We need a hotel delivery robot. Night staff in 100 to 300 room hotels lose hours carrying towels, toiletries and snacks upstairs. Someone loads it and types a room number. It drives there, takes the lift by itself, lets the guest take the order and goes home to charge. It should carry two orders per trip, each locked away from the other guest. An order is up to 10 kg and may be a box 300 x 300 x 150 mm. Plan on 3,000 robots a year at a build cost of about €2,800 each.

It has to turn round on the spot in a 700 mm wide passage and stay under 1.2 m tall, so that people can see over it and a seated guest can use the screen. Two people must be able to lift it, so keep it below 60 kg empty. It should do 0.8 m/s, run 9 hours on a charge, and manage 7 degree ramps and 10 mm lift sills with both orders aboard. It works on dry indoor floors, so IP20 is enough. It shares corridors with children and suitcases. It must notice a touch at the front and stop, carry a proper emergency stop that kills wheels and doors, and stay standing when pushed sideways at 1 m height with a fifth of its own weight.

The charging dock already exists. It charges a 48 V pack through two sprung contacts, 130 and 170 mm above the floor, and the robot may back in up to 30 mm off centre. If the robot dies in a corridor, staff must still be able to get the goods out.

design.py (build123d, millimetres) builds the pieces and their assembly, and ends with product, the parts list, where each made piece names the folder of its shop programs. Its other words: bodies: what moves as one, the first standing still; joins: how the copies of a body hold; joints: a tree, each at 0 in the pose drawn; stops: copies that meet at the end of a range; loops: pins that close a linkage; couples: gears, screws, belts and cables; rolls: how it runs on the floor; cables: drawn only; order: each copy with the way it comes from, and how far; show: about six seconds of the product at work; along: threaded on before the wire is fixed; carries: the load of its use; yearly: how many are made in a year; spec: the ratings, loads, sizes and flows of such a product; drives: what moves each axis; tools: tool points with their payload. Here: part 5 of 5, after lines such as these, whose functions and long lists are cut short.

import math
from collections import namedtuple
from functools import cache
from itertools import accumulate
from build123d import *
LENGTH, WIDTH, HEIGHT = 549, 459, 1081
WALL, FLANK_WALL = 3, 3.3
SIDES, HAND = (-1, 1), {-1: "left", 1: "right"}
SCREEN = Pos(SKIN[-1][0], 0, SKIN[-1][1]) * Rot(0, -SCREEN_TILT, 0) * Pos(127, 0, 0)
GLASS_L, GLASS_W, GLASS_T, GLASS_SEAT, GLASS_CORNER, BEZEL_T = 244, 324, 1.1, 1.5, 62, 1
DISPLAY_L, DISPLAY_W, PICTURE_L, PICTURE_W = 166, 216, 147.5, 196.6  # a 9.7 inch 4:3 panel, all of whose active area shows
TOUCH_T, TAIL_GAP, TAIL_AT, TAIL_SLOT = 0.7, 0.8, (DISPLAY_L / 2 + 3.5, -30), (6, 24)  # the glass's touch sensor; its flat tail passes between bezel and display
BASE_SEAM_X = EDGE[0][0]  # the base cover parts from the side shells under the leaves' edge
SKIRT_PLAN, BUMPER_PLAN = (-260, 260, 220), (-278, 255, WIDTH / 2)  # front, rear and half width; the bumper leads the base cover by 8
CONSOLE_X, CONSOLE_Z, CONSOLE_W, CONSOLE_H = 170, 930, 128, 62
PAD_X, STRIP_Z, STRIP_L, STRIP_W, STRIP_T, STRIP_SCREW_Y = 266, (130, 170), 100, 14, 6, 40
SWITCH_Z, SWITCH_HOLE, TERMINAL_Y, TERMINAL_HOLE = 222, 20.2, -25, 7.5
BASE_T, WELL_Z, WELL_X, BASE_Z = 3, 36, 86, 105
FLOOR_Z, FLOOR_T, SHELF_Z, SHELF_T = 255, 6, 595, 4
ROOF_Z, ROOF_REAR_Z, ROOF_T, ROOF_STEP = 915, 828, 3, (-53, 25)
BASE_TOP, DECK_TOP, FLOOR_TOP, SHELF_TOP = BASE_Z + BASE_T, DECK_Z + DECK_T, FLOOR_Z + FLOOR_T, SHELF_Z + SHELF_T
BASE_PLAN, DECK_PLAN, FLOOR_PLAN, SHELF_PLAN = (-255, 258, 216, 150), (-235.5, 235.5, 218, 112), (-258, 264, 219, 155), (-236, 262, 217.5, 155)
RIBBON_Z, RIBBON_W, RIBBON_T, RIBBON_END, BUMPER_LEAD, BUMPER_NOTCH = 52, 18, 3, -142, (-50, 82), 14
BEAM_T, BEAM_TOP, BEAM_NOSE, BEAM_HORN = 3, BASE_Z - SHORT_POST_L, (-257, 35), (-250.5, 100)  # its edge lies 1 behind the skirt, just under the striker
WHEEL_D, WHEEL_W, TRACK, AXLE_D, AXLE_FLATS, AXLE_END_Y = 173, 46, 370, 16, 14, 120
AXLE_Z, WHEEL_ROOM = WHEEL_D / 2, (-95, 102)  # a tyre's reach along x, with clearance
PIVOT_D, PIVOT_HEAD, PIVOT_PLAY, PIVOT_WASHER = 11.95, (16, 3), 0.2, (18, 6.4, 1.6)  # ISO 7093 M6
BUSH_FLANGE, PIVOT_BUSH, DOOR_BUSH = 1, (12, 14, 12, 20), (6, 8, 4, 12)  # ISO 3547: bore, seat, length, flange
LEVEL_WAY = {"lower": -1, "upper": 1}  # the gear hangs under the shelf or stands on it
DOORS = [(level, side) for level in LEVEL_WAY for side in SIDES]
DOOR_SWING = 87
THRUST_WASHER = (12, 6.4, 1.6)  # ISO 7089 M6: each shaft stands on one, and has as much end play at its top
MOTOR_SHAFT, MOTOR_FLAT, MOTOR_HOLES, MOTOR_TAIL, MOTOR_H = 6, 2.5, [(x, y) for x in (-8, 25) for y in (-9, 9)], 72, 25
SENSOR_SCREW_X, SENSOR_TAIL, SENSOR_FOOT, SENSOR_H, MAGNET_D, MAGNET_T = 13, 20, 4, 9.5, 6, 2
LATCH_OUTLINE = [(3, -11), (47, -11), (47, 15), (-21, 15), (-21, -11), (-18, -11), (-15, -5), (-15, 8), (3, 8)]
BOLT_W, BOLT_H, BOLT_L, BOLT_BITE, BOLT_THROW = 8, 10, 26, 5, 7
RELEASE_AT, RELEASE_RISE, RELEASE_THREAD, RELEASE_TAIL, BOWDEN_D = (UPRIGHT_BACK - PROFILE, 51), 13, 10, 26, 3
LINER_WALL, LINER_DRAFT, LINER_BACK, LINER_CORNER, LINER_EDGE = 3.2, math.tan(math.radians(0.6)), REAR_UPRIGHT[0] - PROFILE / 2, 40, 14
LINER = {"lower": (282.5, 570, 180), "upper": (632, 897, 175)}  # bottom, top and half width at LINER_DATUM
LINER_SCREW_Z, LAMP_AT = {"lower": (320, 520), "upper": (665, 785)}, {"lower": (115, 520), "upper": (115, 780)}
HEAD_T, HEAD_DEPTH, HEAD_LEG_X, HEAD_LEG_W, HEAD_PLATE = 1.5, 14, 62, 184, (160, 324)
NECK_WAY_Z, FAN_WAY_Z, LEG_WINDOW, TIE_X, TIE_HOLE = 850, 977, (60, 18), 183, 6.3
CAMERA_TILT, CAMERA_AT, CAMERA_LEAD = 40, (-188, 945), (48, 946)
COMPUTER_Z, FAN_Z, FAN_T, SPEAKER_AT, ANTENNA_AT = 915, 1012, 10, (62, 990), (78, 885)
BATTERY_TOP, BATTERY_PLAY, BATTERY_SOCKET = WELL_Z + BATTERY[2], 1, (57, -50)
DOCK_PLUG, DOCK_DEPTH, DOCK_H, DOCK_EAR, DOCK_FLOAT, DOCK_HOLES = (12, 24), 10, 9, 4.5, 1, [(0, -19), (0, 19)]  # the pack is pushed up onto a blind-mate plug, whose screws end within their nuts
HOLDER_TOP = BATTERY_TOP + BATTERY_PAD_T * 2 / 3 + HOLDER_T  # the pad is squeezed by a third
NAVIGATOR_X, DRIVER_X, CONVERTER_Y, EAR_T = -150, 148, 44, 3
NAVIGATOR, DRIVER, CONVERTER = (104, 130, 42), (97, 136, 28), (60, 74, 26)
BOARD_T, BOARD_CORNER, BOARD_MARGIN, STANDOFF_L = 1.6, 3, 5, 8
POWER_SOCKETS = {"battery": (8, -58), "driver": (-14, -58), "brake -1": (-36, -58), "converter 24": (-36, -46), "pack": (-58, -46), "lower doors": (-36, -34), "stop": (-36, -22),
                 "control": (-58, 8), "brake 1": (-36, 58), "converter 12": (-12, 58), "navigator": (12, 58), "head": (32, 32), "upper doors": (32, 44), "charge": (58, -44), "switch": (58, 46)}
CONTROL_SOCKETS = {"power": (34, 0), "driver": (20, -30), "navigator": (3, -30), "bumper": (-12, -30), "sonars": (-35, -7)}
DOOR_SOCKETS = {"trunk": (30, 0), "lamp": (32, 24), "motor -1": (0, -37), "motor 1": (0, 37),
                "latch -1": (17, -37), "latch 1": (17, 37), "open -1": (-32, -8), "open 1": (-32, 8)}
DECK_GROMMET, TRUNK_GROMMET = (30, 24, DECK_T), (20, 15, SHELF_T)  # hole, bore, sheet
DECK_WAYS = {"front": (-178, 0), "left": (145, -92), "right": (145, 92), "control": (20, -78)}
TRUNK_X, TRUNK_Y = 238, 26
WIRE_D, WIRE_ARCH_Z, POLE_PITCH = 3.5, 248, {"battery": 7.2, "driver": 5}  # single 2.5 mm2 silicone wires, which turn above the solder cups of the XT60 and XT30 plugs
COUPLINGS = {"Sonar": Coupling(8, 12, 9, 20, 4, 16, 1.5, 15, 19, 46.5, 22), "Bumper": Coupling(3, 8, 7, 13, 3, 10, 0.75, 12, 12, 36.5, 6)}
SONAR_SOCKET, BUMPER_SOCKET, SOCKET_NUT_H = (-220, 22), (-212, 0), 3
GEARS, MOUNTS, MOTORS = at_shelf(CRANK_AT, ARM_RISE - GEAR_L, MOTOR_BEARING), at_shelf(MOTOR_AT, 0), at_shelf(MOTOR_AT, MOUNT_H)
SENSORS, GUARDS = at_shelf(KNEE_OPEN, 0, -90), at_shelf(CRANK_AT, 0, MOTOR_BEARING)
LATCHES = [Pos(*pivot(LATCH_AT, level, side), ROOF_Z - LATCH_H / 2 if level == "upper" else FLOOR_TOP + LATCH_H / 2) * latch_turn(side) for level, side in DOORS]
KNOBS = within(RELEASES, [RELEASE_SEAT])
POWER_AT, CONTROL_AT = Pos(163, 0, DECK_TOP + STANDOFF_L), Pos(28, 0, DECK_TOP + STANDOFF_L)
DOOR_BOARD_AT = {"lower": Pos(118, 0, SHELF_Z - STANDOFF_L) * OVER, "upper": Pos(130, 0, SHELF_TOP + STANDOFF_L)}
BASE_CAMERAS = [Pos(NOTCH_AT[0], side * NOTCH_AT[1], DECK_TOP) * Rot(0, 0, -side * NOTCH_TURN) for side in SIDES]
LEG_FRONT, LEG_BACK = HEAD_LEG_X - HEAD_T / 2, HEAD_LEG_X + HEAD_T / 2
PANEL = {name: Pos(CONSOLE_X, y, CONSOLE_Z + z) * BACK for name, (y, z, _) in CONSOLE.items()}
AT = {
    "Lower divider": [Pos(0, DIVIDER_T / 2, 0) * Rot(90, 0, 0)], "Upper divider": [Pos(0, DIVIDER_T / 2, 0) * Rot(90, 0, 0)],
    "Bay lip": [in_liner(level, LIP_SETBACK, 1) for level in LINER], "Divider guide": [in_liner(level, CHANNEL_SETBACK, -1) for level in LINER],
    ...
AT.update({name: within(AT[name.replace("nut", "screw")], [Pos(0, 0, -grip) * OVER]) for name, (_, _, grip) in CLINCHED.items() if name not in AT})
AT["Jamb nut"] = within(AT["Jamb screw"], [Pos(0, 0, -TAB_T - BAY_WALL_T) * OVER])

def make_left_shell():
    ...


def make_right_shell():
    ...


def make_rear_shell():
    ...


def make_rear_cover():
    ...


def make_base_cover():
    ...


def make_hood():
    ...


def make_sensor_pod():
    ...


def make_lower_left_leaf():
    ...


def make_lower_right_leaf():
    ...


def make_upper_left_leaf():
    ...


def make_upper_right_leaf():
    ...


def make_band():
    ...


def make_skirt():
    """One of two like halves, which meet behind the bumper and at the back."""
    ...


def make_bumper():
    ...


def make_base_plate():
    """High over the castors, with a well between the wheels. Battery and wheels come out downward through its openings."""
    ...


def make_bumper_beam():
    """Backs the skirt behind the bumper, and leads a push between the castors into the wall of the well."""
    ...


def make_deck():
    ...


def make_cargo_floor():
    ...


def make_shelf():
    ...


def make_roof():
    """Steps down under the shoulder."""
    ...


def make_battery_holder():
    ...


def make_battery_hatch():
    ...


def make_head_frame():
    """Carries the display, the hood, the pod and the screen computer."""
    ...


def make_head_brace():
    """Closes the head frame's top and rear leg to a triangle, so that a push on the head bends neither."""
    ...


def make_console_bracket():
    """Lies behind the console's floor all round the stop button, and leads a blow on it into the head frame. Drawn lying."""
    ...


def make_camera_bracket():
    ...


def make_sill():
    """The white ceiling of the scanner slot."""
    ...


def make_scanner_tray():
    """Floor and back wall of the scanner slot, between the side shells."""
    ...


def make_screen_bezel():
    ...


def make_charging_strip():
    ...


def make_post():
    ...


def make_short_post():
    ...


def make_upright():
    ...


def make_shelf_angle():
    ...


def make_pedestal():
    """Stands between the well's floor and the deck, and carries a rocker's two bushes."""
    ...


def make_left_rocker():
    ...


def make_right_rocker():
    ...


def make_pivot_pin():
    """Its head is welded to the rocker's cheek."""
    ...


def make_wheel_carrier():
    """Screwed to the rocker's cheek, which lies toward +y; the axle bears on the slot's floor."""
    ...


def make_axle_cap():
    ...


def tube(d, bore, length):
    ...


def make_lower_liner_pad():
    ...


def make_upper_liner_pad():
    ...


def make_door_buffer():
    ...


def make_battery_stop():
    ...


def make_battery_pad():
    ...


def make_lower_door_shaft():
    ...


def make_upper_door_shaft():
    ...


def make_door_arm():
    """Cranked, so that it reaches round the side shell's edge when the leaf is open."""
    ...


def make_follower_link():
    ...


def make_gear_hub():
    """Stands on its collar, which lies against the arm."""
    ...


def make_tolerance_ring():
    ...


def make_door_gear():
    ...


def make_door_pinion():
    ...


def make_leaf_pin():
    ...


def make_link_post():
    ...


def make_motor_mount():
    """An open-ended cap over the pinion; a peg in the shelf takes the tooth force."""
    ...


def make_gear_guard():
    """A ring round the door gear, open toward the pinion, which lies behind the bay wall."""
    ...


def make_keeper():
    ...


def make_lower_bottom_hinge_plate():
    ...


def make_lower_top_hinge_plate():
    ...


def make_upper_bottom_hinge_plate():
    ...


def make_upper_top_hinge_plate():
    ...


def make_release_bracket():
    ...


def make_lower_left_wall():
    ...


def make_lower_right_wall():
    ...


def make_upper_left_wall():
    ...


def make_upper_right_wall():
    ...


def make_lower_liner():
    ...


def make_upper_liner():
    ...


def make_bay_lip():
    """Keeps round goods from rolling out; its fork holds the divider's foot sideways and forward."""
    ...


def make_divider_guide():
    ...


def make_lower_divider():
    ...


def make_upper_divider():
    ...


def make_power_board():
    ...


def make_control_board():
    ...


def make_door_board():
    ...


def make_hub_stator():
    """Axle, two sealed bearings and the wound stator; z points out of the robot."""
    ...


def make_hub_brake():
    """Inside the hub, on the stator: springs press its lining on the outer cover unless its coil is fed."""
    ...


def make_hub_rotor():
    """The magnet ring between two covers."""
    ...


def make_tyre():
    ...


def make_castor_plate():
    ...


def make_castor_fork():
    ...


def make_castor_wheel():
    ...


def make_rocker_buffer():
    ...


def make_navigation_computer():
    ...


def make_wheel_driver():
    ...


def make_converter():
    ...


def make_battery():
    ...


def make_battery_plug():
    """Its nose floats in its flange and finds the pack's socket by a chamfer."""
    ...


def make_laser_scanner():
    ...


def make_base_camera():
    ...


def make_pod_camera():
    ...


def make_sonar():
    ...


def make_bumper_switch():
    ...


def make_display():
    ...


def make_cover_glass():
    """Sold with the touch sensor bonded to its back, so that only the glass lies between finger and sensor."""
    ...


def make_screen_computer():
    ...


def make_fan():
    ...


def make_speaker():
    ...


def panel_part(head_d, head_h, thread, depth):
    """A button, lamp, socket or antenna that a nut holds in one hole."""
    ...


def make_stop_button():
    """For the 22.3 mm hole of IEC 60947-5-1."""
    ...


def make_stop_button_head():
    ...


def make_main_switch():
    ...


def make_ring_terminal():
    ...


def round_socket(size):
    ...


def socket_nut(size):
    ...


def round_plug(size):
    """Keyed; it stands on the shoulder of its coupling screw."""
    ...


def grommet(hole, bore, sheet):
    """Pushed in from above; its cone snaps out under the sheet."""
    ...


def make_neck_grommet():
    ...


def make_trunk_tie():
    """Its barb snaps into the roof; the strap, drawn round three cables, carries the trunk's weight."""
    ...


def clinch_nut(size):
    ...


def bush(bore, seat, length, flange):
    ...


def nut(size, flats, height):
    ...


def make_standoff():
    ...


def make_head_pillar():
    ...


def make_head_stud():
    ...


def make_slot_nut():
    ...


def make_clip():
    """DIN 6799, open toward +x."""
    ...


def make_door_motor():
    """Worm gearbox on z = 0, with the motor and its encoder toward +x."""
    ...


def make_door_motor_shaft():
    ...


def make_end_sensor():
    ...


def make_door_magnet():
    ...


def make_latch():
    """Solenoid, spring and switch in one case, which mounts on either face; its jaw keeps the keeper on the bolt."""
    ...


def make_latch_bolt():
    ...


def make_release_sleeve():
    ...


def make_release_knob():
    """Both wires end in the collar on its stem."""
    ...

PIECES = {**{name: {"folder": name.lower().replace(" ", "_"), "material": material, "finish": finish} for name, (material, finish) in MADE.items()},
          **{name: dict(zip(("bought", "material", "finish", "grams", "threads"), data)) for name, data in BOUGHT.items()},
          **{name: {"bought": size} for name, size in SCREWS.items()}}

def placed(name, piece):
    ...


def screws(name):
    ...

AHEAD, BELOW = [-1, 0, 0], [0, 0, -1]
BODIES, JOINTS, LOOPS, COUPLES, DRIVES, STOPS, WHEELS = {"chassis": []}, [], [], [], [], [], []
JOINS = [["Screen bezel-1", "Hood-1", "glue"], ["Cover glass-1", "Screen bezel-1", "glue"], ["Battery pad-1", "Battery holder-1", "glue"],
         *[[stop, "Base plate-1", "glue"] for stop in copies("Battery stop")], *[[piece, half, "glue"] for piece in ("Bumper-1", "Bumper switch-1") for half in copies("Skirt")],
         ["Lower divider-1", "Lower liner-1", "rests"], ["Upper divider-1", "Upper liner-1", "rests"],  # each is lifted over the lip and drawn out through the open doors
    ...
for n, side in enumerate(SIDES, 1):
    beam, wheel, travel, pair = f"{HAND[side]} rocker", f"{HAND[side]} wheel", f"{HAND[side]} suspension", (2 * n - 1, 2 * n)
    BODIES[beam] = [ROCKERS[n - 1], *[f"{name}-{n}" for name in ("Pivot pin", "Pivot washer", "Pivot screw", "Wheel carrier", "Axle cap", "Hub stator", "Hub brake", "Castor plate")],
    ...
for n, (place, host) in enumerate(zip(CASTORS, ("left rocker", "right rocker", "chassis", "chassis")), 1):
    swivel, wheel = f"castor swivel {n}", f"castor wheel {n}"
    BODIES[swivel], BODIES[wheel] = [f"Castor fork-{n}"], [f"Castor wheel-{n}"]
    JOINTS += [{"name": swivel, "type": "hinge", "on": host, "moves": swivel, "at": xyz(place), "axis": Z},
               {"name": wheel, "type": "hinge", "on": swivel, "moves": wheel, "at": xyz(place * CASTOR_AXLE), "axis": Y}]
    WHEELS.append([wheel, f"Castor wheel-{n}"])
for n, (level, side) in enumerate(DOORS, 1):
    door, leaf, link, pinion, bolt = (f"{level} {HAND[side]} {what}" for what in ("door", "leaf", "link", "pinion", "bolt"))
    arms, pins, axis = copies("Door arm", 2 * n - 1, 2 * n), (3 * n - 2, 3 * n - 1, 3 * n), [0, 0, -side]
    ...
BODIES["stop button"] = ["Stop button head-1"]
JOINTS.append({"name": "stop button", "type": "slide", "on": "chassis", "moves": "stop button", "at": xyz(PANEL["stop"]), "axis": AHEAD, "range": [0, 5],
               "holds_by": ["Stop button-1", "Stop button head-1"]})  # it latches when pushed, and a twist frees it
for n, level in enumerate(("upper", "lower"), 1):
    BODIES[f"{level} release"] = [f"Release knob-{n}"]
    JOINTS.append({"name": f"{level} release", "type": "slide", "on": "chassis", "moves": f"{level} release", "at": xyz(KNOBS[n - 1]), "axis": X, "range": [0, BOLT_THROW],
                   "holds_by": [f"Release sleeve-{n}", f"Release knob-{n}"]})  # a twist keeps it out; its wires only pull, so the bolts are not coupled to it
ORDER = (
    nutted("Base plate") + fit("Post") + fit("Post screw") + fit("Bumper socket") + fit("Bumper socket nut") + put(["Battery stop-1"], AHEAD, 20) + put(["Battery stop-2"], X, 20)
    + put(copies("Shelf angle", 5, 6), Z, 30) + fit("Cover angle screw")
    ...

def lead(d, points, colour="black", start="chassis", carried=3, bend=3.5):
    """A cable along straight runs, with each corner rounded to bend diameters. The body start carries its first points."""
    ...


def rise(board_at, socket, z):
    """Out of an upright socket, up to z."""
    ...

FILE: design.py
def through_deck(board_at, socket, way, off, high, low):
    x, y = DECK_WAYS[way][0] + off[0], DECK_WAYS[way][1] + off[1]
    return [*rise(board_at, socket, high), (x, y, high), (x, y, low)]


def onto(x, y, high, z):
    return [(x, y, high), (x, y, z)]


def up_trunk(socket, dx, y, z, high=238):
    return [*rise(POWER_AT, POWER_SOCKETS[socket], high), (TRUNK_X + dx, y, high), (TRUNK_X + dx, y, z)]


def over_back(socket, shift, low):
    """From a socket at the power board's rear edge down behind the deck. These leads hang in loops, so that the rear cover can be set down 200 away."""
    x, y = POWER_SOCKETS[socket]
    return [*rise(POWER_AT, (x, y + shift), 240), *onto(DECK_PLAN[1] + 9, y + shift, 240, low)]


def into_computer(y):
    return onto(45, y, NECK_WAY_Z, COMPUTER_Z - 44)


def through_tie(y, lane):
    return [(TIE_X + 22, y, NECK_WAY_Z), (TIE_X - 15, y, NECK_WAY_Z), (TIE_X - 48, lane, NECK_WAY_Z)]


def at_socket(level, name, dx=0, dy=0):
    x, y = DOOR_SOCKETS[name]
    return (DOOR_BOARD_AT[level] * Pos(x + dx, y + dy, BOARD_T + 3)).position


def plug_end(name):
    return AT[f"{name} plug"][0].position.Z - COUPLINGS[name].plug_l


def power(name, way, off, high, low):
    return through_deck(POWER_AT, POWER_SOCKETS[name], way, off, high, low)


def power_wire(name, hand, off, low):
    """From the front pole (hand -1) or the rear pole of a heavy plug, down through the deck."""
    x, y = POWER_SOCKETS[name]
    return through_deck(POWER_AT, (x + hand * POLE_PITCH[name] / 2, y), "left", (off[0] + hand * WIRE_D / 2, off[1] - hand), WIRE_ARCH_Z, low)


def control(name, off, high, low):
    return through_deck(CONTROL_AT, CONTROL_SOCKETS[name], "control", off, high, low)


NAVIGATOR_TOP, DRIVER_TOP, CONVERTER_TOP, COMPUTER_TOP = BASE_TOP + NAVIGATOR[2] + 2, BASE_TOP + DRIVER[2] + 2, HOLDER_TOP + CONVERTER[2], COMPUTER_Z + 44
TAIL_DEPTH = GLASS_SEAT + TAIL_GAP / 2
TAIL_WAY = [(PICTURE_L / 2 - 5, GLASS_SEAT - BEZEL_T + TOUCH_T), (PICTURE_L / 2 - 1, TAIL_DEPTH), (TAIL_AT[0], TAIL_DEPTH), (TAIL_AT[0], 2 * HEAD_DEPTH)]
CABLES = [
    *[lead(WIRE_D, [*power_wire("battery", k, (4, -6), 154 - 2 * k), *onto(BATTERY_SOCKET[0], BATTERY_SOCKET[1] + 4 + 3 * k, 154 - 2 * k, HOLDER_TOP + DOCK_H)], colour)
      for k, colour in zip(SIDES, ("black", "red"))],
    lead(3, [*power("pack", "left", (-8, 0), 226, 182), *onto(BATTERY_SOCKET[0], BATTERY_SOCKET[1] - 7, 178, HOLDER_TOP + DOCK_H)], "green"),
    lead(5, [*power("converter 24", "left", (-4, 6), 238, 176), *onto(28, 10 - CONVERTER_Y, 172, CONVERTER_TOP)]),
    *[lead(2.5, [*over_back("charge", 4 * k, z + 16), (208, 4 * k - 44, z + 16), (208, 28, z + 10), (232, 28, z + 4), (232, -58, z),
                 *[(PAD_X - STANDOFF_L - 2.4, y, z) for y in (-58, TERMINAL_Y - 12.5)]], colour) for k, z, colour in zip((-1, 1), STRIP_Z, ("red", "black"))],
    lead(3.5, [*over_back("switch", 0, 114), *onto(PAD_X - 18, 0, 114, SWITCH_Z - 9.6)], "red"),
    *[lead(WIRE_D, [*power_wire("driver", k, (5, 5), 164), *onto(DRIVER_X - 6 + 3 * k, -42, 164, DRIVER_TOP)], colour) for k, colour in zip(SIDES, ("red", "black"))],
    lead(5, [*power("converter 12", "right", (-2, -1), 241, 176), *onto(28, CONVERTER_Y, 176, CONVERTER_TOP)]),
    lead(5, [*power("navigator", "right", (7, 1), 232, 171), (-60, 93, 171), *onto(NAVIGATOR_X + 36, 48, 171, NAVIGATOR_TOP)]),
    lead(4, [*rise(POWER_AT, POWER_SOCKETS["control"], 232), *rise(CONTROL_AT, CONTROL_SOCKETS["power"], 232)[::-1]]),
    lead(5, [*onto(NAVIGATOR_X + 36, 30, 178, NAVIGATOR_TOP)[::-1], (-50, 99, 178), (145, 99, 174), (145, 99, 222), (TRUNK_X, 99, 222), (TRUNK_X, TRUNK_Y + 4, 222),
             (TRUNK_X, TRUNK_Y + 4, 815), *through_tie(5, 20), *into_computer(20)], "blue"),
    lead(5, [*up_trunk("head", -3.5, TRUNK_Y - 2.5, 818), *through_tie(0, 13), *into_computer(13)]),
    lead(4, [*up_trunk("stop", 0, 4 - TRUNK_Y, 815), *through_tie(-5, -24), (100, -24, 870), (100, 0, CONSOLE_Z), (CONSOLE_X - 47, 0, CONSOLE_Z)], "yellow"),
    lead(3, [(PANEL["release"] * Pos(0, 0, -25)).position, (133, 43, 941), (126, 50, 884), *onto(106, 6, 884, CONSOLE_Z), (CONSOLE_X - 47, 6, CONSOLE_Z)], "yellow"),
    lead(5, [*up_trunk("lower doors", 0, -3 - TRUNK_Y, 560), at_socket("lower", "trunk", 20), at_socket("lower", "trunk")]),
    lead(5, [*up_trunk("upper doors", 3.5, TRUNK_Y - 2.5, 618, 234), at_socket("upper", "trunk", 35), at_socket("upper", "trunk")]),
    lead(3, [*control("driver", (7, 2), 230, 184), (70, -20, 170), *onto(DRIVER_X - 36, 0, 170, DRIVER_TOP)], "green"),
    lead(3, [*control("navigator", (3, 7), 228, 168), *onto(NAVIGATOR_X + 36, -40, 168, NAVIGATOR_TOP)]),
    lead(2.5, [*control("bumper", (-3, 7), 226, 173), (-150, -72, 173), *onto(*BUMPER_SOCKET, 173, BASE_Z + COUPLINGS["Bumper"].tail_l)]),
    lead(3.5, [*onto(*BUMPER_SOCKET, BEAM_TOP + 5, plug_end("Bumper"))[::-1], *onto(-238, -38, BEAM_TOP + 5, BUMPER_LEAD[1]),
               *onto(SKIRT_PLAN[0] - 3, *BUMPER_LEAD, RIBBON_Z + RIBBON_W / 2)]),
    lead(4, [*control("sonars", (-5, -4), 234, 179), (-192, -82, 179), *onto(DECK_WAYS["front"][0] - 8, 0, 179, 207.5), (SONAR_SOCKET[0] + 6.7, SONAR_SOCKET[1] - 4.3, 207.5)]),
    lead(4, [(BASE_SEAM_X - 35, 0, 211), *onto(-172, 0, 211, NAVIGATOR_TOP)]),
    lead(4, [(SCREEN * Pos(25, 0, -HEAD_DEPTH - 3)).position, (SCREEN * Pos(40, 0, -HEAD_DEPTH - 3)).position, *onto(36, 0, 995, COMPUTER_TOP)]),
    lead(0.3, [*[(SCREEN * Pos(x, TAIL_AT[1], -depth)).position for x, depth in TAIL_WAY], *onto(45, TAIL_AT[1], 1000, COMPUTER_TOP)], "brown"),
    lead(3, [(-193, 36, 941), (-193, CAMERA_LEAD[0], 941), (-165, *CAMERA_LEAD), (-130, *CAMERA_LEAD), (-20, 45, 978), *onto(45, 45, 978, COMPUTER_TOP)]),
    lead(2, [(LEG_BACK + 6, 0, FAN_Z - 20), (LEG_BACK + 6, 0, FAN_WAY_Z), *onto(50, 0, FAN_WAY_Z, COMPUTER_TOP)]),
]
for k, place in enumerate(AT["Sonar"]):  # each lies in a loop across the front, long enough for the base cover to stand 180 ahead
    (x, y, z), (plug_x, plug_y) = place.position, SONAR_SOCKET
    lane, turn, high, low = -233 - 2.2 * k, plug_y - math.copysign(70 + 4 * k, y), z - 8 - 3 * k, 120 + 2.5 * k
    CABLES.append(lead(2, [(x + 15, y, z), (-233, y, z), (lane, 0.7 * y, high), *onto(lane, turn, high, low), *onto(plug_x + 3 - 2 * k, plug_y, low, plug_end("Sonar"))]))
for name, y in (("power", -18), ("port", -2)):  # each lies in a loop, so that the rear shell can stand a hand's width off while its buttons are wired
    _, at_y, at_z = PANEL[name].position
    CABLES.append(lead(3, [(CONSOLE_X - 25, at_y, at_z), *onto(133, at_y, at_z, 885), *onto(CONSOLE_X, at_y, 885, NECK_WAY_Z + 8),
                           (133, y, NECK_WAY_Z + 8), (100, y, NECK_WAY_Z), *into_computer(y)]))
for side in SIDES:
    CABLES += [
        lead(6, [(0, side * AXLE_END_Y, AXLE_Z), (0, side * 100, AXLE_Z), (45, side * 103, 160), *onto(DRIVER_X - 36, side * 52, 164, DRIVER_TOP)], start=f"{HAND[side]} rocker"),
        lead(3, [(-5, side * AXLE_END_Y, AXLE_Z), (-5, side * 100, AXLE_Z), (30, side * 110, 166),
                 *power(f"brake {side}", HAND[side], (-6, 6 * side), 232, 184)[::-1]], start=f"{HAND[side]} rocker"),
        lead(3, [(BASE_CAMERAS[side > 0] * Pos(WALL + 27, 0, 12)).position, (-186, side * 52, 209), *onto(-181, side * 5, 209, NAVIGATOR_TOP)]),
        lead(2, [(LEG_BACK + 9, side * (SPEAKER_AT[0] - 15), FAN_WAY_Z), (LEG_BACK + 9, side * 18, FAN_WAY_Z), *onto(48, side * 18, FAN_WAY_Z, COMPUTER_TOP)]),
        lead(2, [(LEG_BACK - 10, side * ANTENNA_AT[0], ANTENNA_AT[1]), (40, side * ANTENNA_AT[0], ANTENNA_AT[1]), (40, side * 58, ANTENNA_AT[1])]),
    ]
for level, (y, z) in LAMP_AT.items():
    way, socket = LEVEL_WAY[level], at_socket(level, "lamp")
    run = [(LINER_BACK - LINER_WALL + 12, y, z), (241, y, z), (232, y, z - 35 * way), (232, y, socket.Z), (200, y, socket.Z), at_socket(level, "lamp", 28), socket]
    CABLES += [lead(1.5, [Vector(p) + Vector(0, pole, 0.6 * pole) for p in run], colour) for pole, colour in zip(SIDES, ("red", "black"))]
for k, (level, side) in enumerate(DOORS):
    hand = side * LEVEL_WAY[level]
    CABLES.append(lead(3.5, [at_socket(level, f"motor {hand}"), at_socket(level, f"motor {hand}", 0, 60 * hand),
                             *[(MOUNTS[k] * Pos(MOTOR_TAIL + dx, -hand * dy, z)).position for dx, dy, z in ((18, 50, 13), (18, 24, 13), (18, 0, 28), (0, 0, 28))]]))
    tail = (SENSORS[k] * Pos(SENSOR_TAIL, 0, 2.5)).position
    CABLES.append(lead(2.5, [tail, (tail.X, side * 70, tail.Z), (20, side * 70, tail.Z), at_socket(level, f"open {hand}", -28), at_socket(level, f"open {hand}")], "grey"))
    tail, out = ((LATCHES[k] * Pos(LATCH_OUTLINE[1][0] + run, -BOLT_W, 0)).position for run in (0, 14))
    socket = at_socket(level, f"latch {hand}")
    way = [(out.X + 40, side * 135, out.Z), (70, side * 150, out.Z)] if level == "lower" else [(ROOF_STEP[0] - 4, side * 102, out.Z), (ROOF_STEP[1] - 6, side * 140, ROOF_REAR_Z - 2)]
    CABLES.append(lead(3, [tail, out, *way, (socket.X, side * 184, way[-1][2]), (socket.X, side * 184, socket.Z), socket]))
    # The release cable: under the lower liner; or over the upper one, down behind both, and round to its knob.
    tail, out = ((LATCHES[k] * Pos(x, -BOLT_W / 2, 0)).position for x in (BOLT_L - BOLT_BITE, LATCH_OUTLINE[1][0] + 14))
    x, y, z = (KNOBS[level == "lower"] * Pos(0, 2 * side, -RELEASE_TAIL)).position
    lane = 4 - 2 * side
    way = [(-20, side * 80, z), (x - 50, y, z)] if level == "lower" else [
        (ROOF_STEP[0] - 4, side * 84, out.Z), (ROOF_STEP[1] - 6, side * 70, ROOF_REAR_Z - 2), (150, 1.7 * side - TRUNK_Y, ROOF_REAR_Z - 2),
        *onto(TRUNK_X + 5, 1.7 * side - TRUNK_Y, ROOF_REAR_Z - 2, 560), (TRUNK_X + 5 + 2 * side, -lane, 480), (TRUNK_X + 5 + 2 * side, lane, z), (x - 40 + 2 * side, lane, z), (x - 40 + 2 * side, y, z)]
    CABLES.append(lead(BOWDEN_D, [tail, out, *way, (x, y, z)], "grey", f"{level} {HAND[side]} bolt", carried=1, bend=8))


def doors(level, angle):
    return {f"{level} {hand} door": angle for hand in HAND.values()}


def bolts(level, throw):
    return {f"{level} {hand} bolt": throw for hand in HAND.values()}


if __name__ == "__main__":
    assembly = Compound(children=[
        Location() * make_left_shell(),  # Left shell-1
        Location() * make_right_shell(),  # Right shell-1
        Location() * make_rear_shell(),  # Rear shell-1
        Location() * make_rear_cover(),  # Rear cover-1
        Location() * make_base_cover(),  # Base cover-1
        *placed("Hood", make_hood()),  # Hood
        Location() * make_lower_left_leaf(),  # Lower left leaf-1
        Location() * make_lower_right_leaf(),  # Lower right leaf-1
        Location() * make_upper_left_leaf(),  # Upper left leaf-1
        Location() * make_upper_right_leaf(),  # Upper right leaf-1
        Location() * make_scanner_tray(),  # Scanner tray-1
        Location() * make_sill(),  # Sill-1
        Location() * make_band(),  # Band-1
        *placed("Skirt", make_skirt()),  # Skirt
        Location() * make_sensor_pod(),  # Sensor pod-1
        Location() * make_lower_liner(),  # Lower liner-1
        Location() * make_upper_liner(),  # Upper liner-1
        *placed("Lower divider", make_lower_divider()),  # Lower divider
        *placed("Upper divider", make_upper_divider()),  # Upper divider
        *placed("Bay lip", make_bay_lip()),  # Bay lip
        *placed("Divider guide", make_divider_guide()),  # Divider guide
        Location() * make_bumper(),  # Bumper-1
        *placed("Lower liner pad", make_lower_liner_pad()),  # Lower liner pad
        *placed("Upper liner pad", make_upper_liner_pad()),  # Upper liner pad
        *placed("Door buffer", make_door_buffer()),  # Door buffer
        *placed("Battery stop", make_battery_stop()),  # Battery stop
        Location() * make_deck(),  # Deck-1
        Location() * make_cargo_floor(),  # Cargo floor-1
        Location() * make_shelf(),  # Shelf-1
        Location() * make_roof(),  # Roof-1
        *placed("Battery hatch", make_battery_hatch()),  # Battery hatch
        *placed("Lower left wall", make_lower_left_wall()),  # Lower left wall
        *placed("Lower right wall", make_lower_right_wall()),  # Lower right wall
        *placed("Upper left wall", make_upper_left_wall()),  # Upper left wall
        *placed("Upper right wall", make_upper_right_wall()),  # Upper right wall
        *placed("Post", make_post()),  # Post
        *placed("Short post", make_short_post()),  # Short post
        *placed("Wheel carrier", make_wheel_carrier()),  # Wheel carrier
        *placed("Pedestal", make_pedestal()),  # Pedestal
        *placed("Left rocker", make_left_rocker()),  # Left rocker
        *placed("Right rocker", make_right_rocker()),  # Right rocker
        *placed("Pivot pin", make_pivot_pin()),  # Pivot pin
        *placed("Upright", make_upright()),  # Upright
        *placed("Shelf angle", make_shelf_angle()),  # Shelf angle
        Location() * make_base_plate(),  # Base plate-1
        Location() * make_bumper_beam(),  # Bumper beam-1
        *placed("Axle cap", make_axle_cap()),  # Axle cap
        *placed("Follower link", make_follower_link()),  # Follower link
        *placed("Keeper", make_keeper()),  # Keeper
        *placed("Lower bottom hinge plate", make_lower_bottom_hinge_plate()),  # Lower bottom hinge plate
        *placed("Lower top hinge plate", make_lower_top_hinge_plate()),  # Lower top hinge plate
        *placed("Upper bottom hinge plate", make_upper_bottom_hinge_plate()),  # Upper bottom hinge plate
        *placed("Upper top hinge plate", make_upper_top_hinge_plate()),  # Upper top hinge plate
        *placed("Battery holder", make_battery_holder()),  # Battery holder
        Location() * make_head_frame(),  # Head frame-1
        *placed("Head brace", make_head_brace()),  # Head brace
        *placed("Console bracket", make_console_bracket()),  # Console bracket
        *placed("Release bracket", make_release_bracket()),  # Release bracket
        Location() * make_camera_bracket(),  # Camera bracket-1
        *placed("Lower door shaft", make_lower_door_shaft()),  # Lower door shaft
        *placed("Upper door shaft", make_upper_door_shaft()),  # Upper door shaft
        *placed("Door arm", make_door_arm()),  # Door arm
        *placed("Link post", make_link_post()),  # Link post
        *placed("Door gear", make_door_gear()),  # Door gear
        *placed("Gear hub", make_gear_hub()),  # Gear hub
        *placed("Door pinion", make_door_pinion()),  # Door pinion
        *placed("Power board", make_power_board()),  # Power board
        *placed("Control board", make_control_board()),  # Control board
        *placed("Door board", make_door_board()),  # Door board
        *placed("Screen bezel", make_screen_bezel()),  # Screen bezel
        *placed("Charging strip", make_charging_strip()),  # Charging strip
        *placed("Leaf pin", make_leaf_pin()),  # Leaf pin
        *placed("Battery pad", make_battery_pad()),  # Battery pad
        *placed("Motor mount", make_motor_mount()),  # Motor mount
        *placed("Gear guard", make_gear_guard()),  # Gear guard
        *placed("Hub stator", make_hub_stator()),  # Hub stator
        *placed("Hub brake", make_hub_brake()),  # Hub brake
        *placed("Hub rotor", make_hub_rotor()),  # Hub rotor
        *placed("Tyre", make_tyre()),  # Tyre
        *placed("Castor plate", make_castor_plate()),  # Castor plate
        *placed("Castor fork", make_castor_fork()),  # Castor fork
        *placed("Castor wheel", make_castor_wheel()),  # Castor wheel
        *placed("Door motor", make_door_motor()),  # Door motor
        *placed("Door motor shaft", make_door_motor_shaft()),  # Door motor shaft
        *placed("Latch", make_latch()),  # Latch
        *placed("Latch bolt", make_latch_bolt()),  # Latch bolt
        *placed("Release sleeve", make_release_sleeve()),  # Release sleeve
        *placed("Release knob", make_release_knob()),  # Release knob
        *placed("Release nut", nut(10, 14, 2.5)),  # Release nut
        *placed("Door magnet", make_door_magnet()),  # Door magnet
        *placed("Battery", make_battery()),  # Battery
        *placed("Battery plug", make_battery_plug()),  # Battery plug
        *placed("Wheel driver", make_wheel_driver()),  # Wheel driver
        *placed("Navigation computer", make_navigation_computer()),  # Navigation computer
        *placed("Screen computer", make_screen_computer()),  # Screen computer
        *placed("Converter 24 V", make_converter()),  # Converter 24 V
        *placed("Converter 12 V", make_converter()),  # Converter 12 V
        *placed("Laser scanner", make_laser_scanner()),  # Laser scanner
        *placed("Base camera", make_base_camera()),  # Base camera
        *placed("Pod camera", make_pod_camera()),  # Pod camera
        *placed("Sonar", make_sonar()),  # Sonar
        *placed("End sensor", make_end_sensor()),  # End sensor
        Location() * make_bumper_switch(),  # Bumper switch-1
        *placed("Display", make_display()),  # Display
        *placed("Cover glass", make_cover_glass()),  # Cover glass
        *placed("Fan", make_fan()),  # Fan
        *placed("Speaker", make_speaker()),  # Speaker
        *placed("Main switch", make_main_switch()),  # Main switch
        *placed("Stop button", make_stop_button()),  # Stop button
        *placed("Stop button head", make_stop_button_head()),  # Stop button head
        *placed("Stop button nut", nut(22, 27, 6)),  # Stop button nut
        *placed("Push button", panel_part(18, 2.5, 16, 25)),  # Push button
        *placed("Button nut", nut(16, 19, 2.5)),  # Button nut
        *placed("Service port", panel_part(16, 2.5, 12, 25)),  # Service port
        *placed("Port nut", nut(12, 14, 2)),  # Port nut
        *placed("Bay lamp", panel_part(30, 5, 12, 12)),  # Bay lamp
        *placed("Lamp nut", nut(12, 14, 2)),  # Lamp nut
        *placed("Antenna", panel_part(10, 48, 6, 10)),  # Antenna
        *placed("Antenna nut", nut(6, 8, 2)),  # Antenna nut
        *placed("Ring terminal", make_ring_terminal()),  # Ring terminal
        *placed("Sonar socket", round_socket(COUPLINGS["Sonar"])),  # Sonar socket
        *placed("Sonar socket nut", socket_nut(COUPLINGS["Sonar"])),  # Sonar socket nut
        *placed("Sonar plug", round_plug(COUPLINGS["Sonar"])),  # Sonar plug
        *placed("Bumper socket", round_socket(COUPLINGS["Bumper"])),  # Bumper socket
        *placed("Bumper socket nut", socket_nut(COUPLINGS["Bumper"])),  # Bumper socket nut
        *placed("Bumper plug", round_plug(COUPLINGS["Bumper"])),  # Bumper plug
        *placed("Pivot bush", bush(*PIVOT_BUSH)),  # Pivot bush
        *placed("Shaft bush", bush(*DOOR_BUSH)),  # Shaft bush
        *placed("Pin bush", bush(*DOOR_BUSH)),  # Pin bush
        *placed("Link bush", bush(*DOOR_BUSH)),  # Link bush
        *placed("Deck grommet", grommet(*DECK_GROMMET)),  # Deck grommet
        *placed("Neck grommet", make_neck_grommet()),  # Neck grommet
        *placed("Floor grommet", grommet(*TRUNK_GROMMET[:2], FLOOR_T)),  # Floor grommet
        *placed("Shelf grommet", grommet(*TRUNK_GROMMET)),  # Shelf grommet

        *placed("Trunk tie", make_trunk_tie()),  # Trunk tie
        *placed("Tolerance ring", make_tolerance_ring()),  # Tolerance ring
        *placed("Head grommet", grommet(*TRUNK_GROMMET[:2], HEAD_T)),  # Head grommet
        *placed("Standoff", make_standoff()),  # Standoff
        *placed("Terminal post", make_standoff()),  # Terminal post
        *placed("Slot nut", make_slot_nut()),  # Slot nut
        *placed("Head stud", make_head_stud()),  # Head stud
        *placed("Head pillar", make_head_pillar()),  # Head pillar
        *placed("Rocker buffer", make_rocker_buffer()),  # Rocker buffer
        *placed("Pivot washer", tube(*PIVOT_WASHER)),  # Pivot washer
        *placed("Thrust washer", tube(*THRUST_WASHER)),  # Thrust washer
        *placed("Pin clip", make_clip()),  # Pin clip
        *placed("Link clip", make_clip()),  # Link clip
        *placed("Castor nut", clinch_nut(5)),  # Castor nut
        *placed("Case nut", clinch_nut(4)),  # Case nut
        *placed("Shell foot nut", clinch_nut(4)),  # Shell foot nut
        *placed("Skirt nut", clinch_nut(4)),  # Skirt nut
        *placed("Holder nut", clinch_nut(5)),  # Holder nut
        *placed("Hatch nut", clinch_nut(5)),  # Hatch nut
        *placed("Converter nut", clinch_nut(4)),  # Converter nut
        *placed("Tray nut", clinch_nut(4)),  # Tray nut
        *placed("Shell top nut", clinch_nut(4)),  # Shell top nut
        *placed("Head rear nut", clinch_nut(4)),  # Head rear nut
        *placed("Pod nut", clinch_nut(3)),  # Pod nut
        *placed("Fan nut", clinch_nut(3)),  # Fan nut
        *placed("Speaker nut", clinch_nut(3)),  # Speaker nut
        *placed("Camera bracket nut", clinch_nut(3)),  # Camera bracket nut
        *placed("Brace nut", clinch_nut(3)),  # Brace nut
        *placed("Battery plug nut", clinch_nut(3)),  # Battery plug nut
        *placed("Cover angle nut", clinch_nut(4)),  # Cover angle nut
        *placed("Jamb nut", clinch_nut(4)),  # Jamb nut
        *placed("Beam nut", clinch_nut(4)),  # Beam nut
        *placed("Console nut", clinch_nut(4)),  # Console nut
        *placed("Console bracket nut", clinch_nut(4)),  # Console bracket nut
        *placed("Pillar nut", clinch_nut(4)),  # Pillar nut
        *screws("Post screw"),  # Post screw
        *screws("Deck screw"),  # Deck screw
        *screws("Short post screw"),  # Short post screw
        *screws("Floor screw"),  # Floor screw
        *screws("Upright screw"),  # Upright screw
        *screws("Roof screw"),  # Roof screw
        *screws("Castor screw"),  # Castor screw
        *screws("Holder screw"),  # Holder screw
        *screws("Angle screw"),  # Angle screw
        *screws("Shelf screw"),  # Shelf screw
        *screws("Case screw"),  # Case screw
        *screws("Converter screw"),  # Converter screw
        *screws("Tray screw"),  # Tray screw
        *screws("Sill screw"),  # Sill screw
        *screws("Liner screw"),  # Liner screw
        *screws("Band screw"),  # Band screw
        *screws("Shell foot screw"),  # Shell foot screw
        *screws("Shell top screw"),  # Shell top screw
        *screws("Back screw"),  # Back screw
        *screws("Skirt screw"),  # Skirt screw
        *screws("Head rear screw"),  # Head rear screw
        *screws("Scanner screw"),  # Scanner screw
        *screws("Base camera screw"),  # Base camera screw
        *screws("Sensor screw"),  # Sensor screw
        *screws("Strip screw"),  # Strip screw
        *screws("Speaker screw"),  # Speaker screw
        *screws("Board screw"),  # Board screw
        *screws("Motor screw"),  # Motor screw
        *screws("Display screw"),  # Display screw
        *screws("Pod camera screw"),  # Pod camera screw
        *screws("Camera bracket screw"),  # Camera bracket screw
        *screws("Pod screw"),  # Pod screw
        *screws("Computer screw"),  # Computer screw
        *screws("Terminal screw"),  # Terminal screw
        *screws("Hatch screw"),  # Hatch screw
        *screws("Mount screw"),  # Mount screw
        *screws("Fan screw"),  # Fan screw
        *screws("Cap screw"),  # Cap screw
        *screws("Link post screw"),  # Link post screw
        *screws("Hood screw"),  # Hood screw
        *screws("Shell rear screw"),  # Shell rear screw
        *screws("Jamb screw"),  # Jamb screw
        *screws("Wall screw"),  # Wall screw
        *screws("Cover angle screw"),  # Cover angle screw
        *screws("Latch screw"),  # Latch screw
        *screws("Keeper screw"),  # Keeper screw
        *screws("Guard screw"),  # Guard screw
        *screws("Brace screw"),  # Brace screw
        *screws("Battery plug screw"),  # Battery plug screw
        *screws("Front castor screw"),  # Front castor screw
        *screws("Pedestal screw"),  # Pedestal screw
        *screws("Pivot screw"),  # Pivot screw
        *screws("Carrier screw"),  # Carrier screw
        *screws("Buffer post screw"),  # Buffer post screw
        *screws("Beam post screw"),  # Beam post screw
        *screws("Beam screw"),  # Beam screw
        *screws("Console screw"),  # Console screw
        *screws("Console bracket screw"),  # Console bracket screw
        *screws("Release bracket screw"),  # Release bracket screw
        *screws("Ledge screw"),  # Ledge screw
    ])

product = {
    "name": "Hotel delivery robot",
    "yearly": 3000,
    "pieces": PIECES,
    "bodies": BODIES,
    "joins": JOINS,
    "joints": JOINTS,
    "stops": STOPS,
    "loops": LOOPS,
    "couples": COUPLES,
    "drives": DRIVES,
    "rolls": {"along": AHEAD, "wheels": WHEELS},
    "tools": [{"on": f"{level.title()} liner-1", "at": [0, 0, LINER[level][0] + 5], "payload_kg": 10} for level in LINER],
    "carries": [{"on": [f"{level.title()} liner-1"], "newtons": 100} for level in LINER],
    # Supply rails (every cable is a sheath with both poles and its signal cores, but for the wires of battery, wheel driver, charging strips and lamps):
    #   48 V, 12 Ah battery -> blind-mate plug -> 15 A fuse. The five rails' fuses are blades at the power board's rear edge; sockets of unlike voltage are unlike.
    #   Charging strips, 2.8 A -> 5 A fuse, charge switch and diode -> battery, so the strips are dead off the dock.
    #   48 V, 1.7 A: 2 A fuse -> main switch -> 12 V converter.
    #   48 V, 12 A peak: two DC stop relays in series -> wheel driver, and 3 A fuse -> brake switch and 24 V converter. The control board can open either relay.
    #   Precharge, 1.2 A: 250 mA slow fuse -> switch -> resistor, across the second relay. The switch opens by itself after 0.6 s, and stays open while the stop button is in.
    #   24 V, 3 A: converter -> power board -> two trunk cables (with CAN) -> door boards.
    #   12 V, 6 A: converter -> power board -> navigation computer, screen computer, and 2 A fuse -> control board and the stop relays' coils.
    # Hub motors (phases, encoder, thermistor): one lead each from the axle to the wheel driver, which has CAN from the control board.
    # Hub brakes (85 mA): one lead each to the power board. They close whenever the drives are cut; the release button, while held, lifts them for pushing.
    # Door motors (0.65 A stalled) with their encoders, latches (0.25 A) with their switches, open-end sensors and lamps: one lead each to their level's door board.
    # Stop button (yellow trunk cable, with the release button's pair): the control board stops the wheels in 0.6 s, and each contact drops its own relay after 0.8 s.
    # Control board: bumper switch (M8 plug), four sonars (one M12 plug), the voltages of the strips and behind each relay, and the pack's current, charge and temperature over CAN.
    #   On a ramp, which its gyro tells, it halves the speed, so that a laden robot stops there with all wheels down.
    # Scanner and base cameras: navigation computer, with the blue Ethernet cable to the screen computer.
    # Display, touch panel, pod camera, speakers, antennas, fan, on button and service port: screen computer.
    "cables": CABLES,
    "order": ORDER,
    "show": [{"move": {"roll": 500}, "seconds": 1.5}, {"move": bolts("upper", BOLT_THROW), "seconds": 0.1}, {"move": doors("upper", DOOR_SWING), "seconds": 2.2},
             {"move": bolts("lower", BOLT_THROW), "seconds": 0.1}, {"move": {**doors("upper", 0), **doors("lower", DOOR_SWING)}, "seconds": 2.2},
             {"move": {**bolts("upper", 0), **doors("lower", 0)}, "seconds": 2.2}, {"move": bolts("lower", 0), "seconds": 0.1}, {"move": {"roll": 0}, "seconds": 1.5}],
    "spec": {"size": [LENGTH, WIDTH, HEIGHT], "grams": 48000, "volts": 48, "watts": 60, "run_hours": 9, "ip": 20},
}
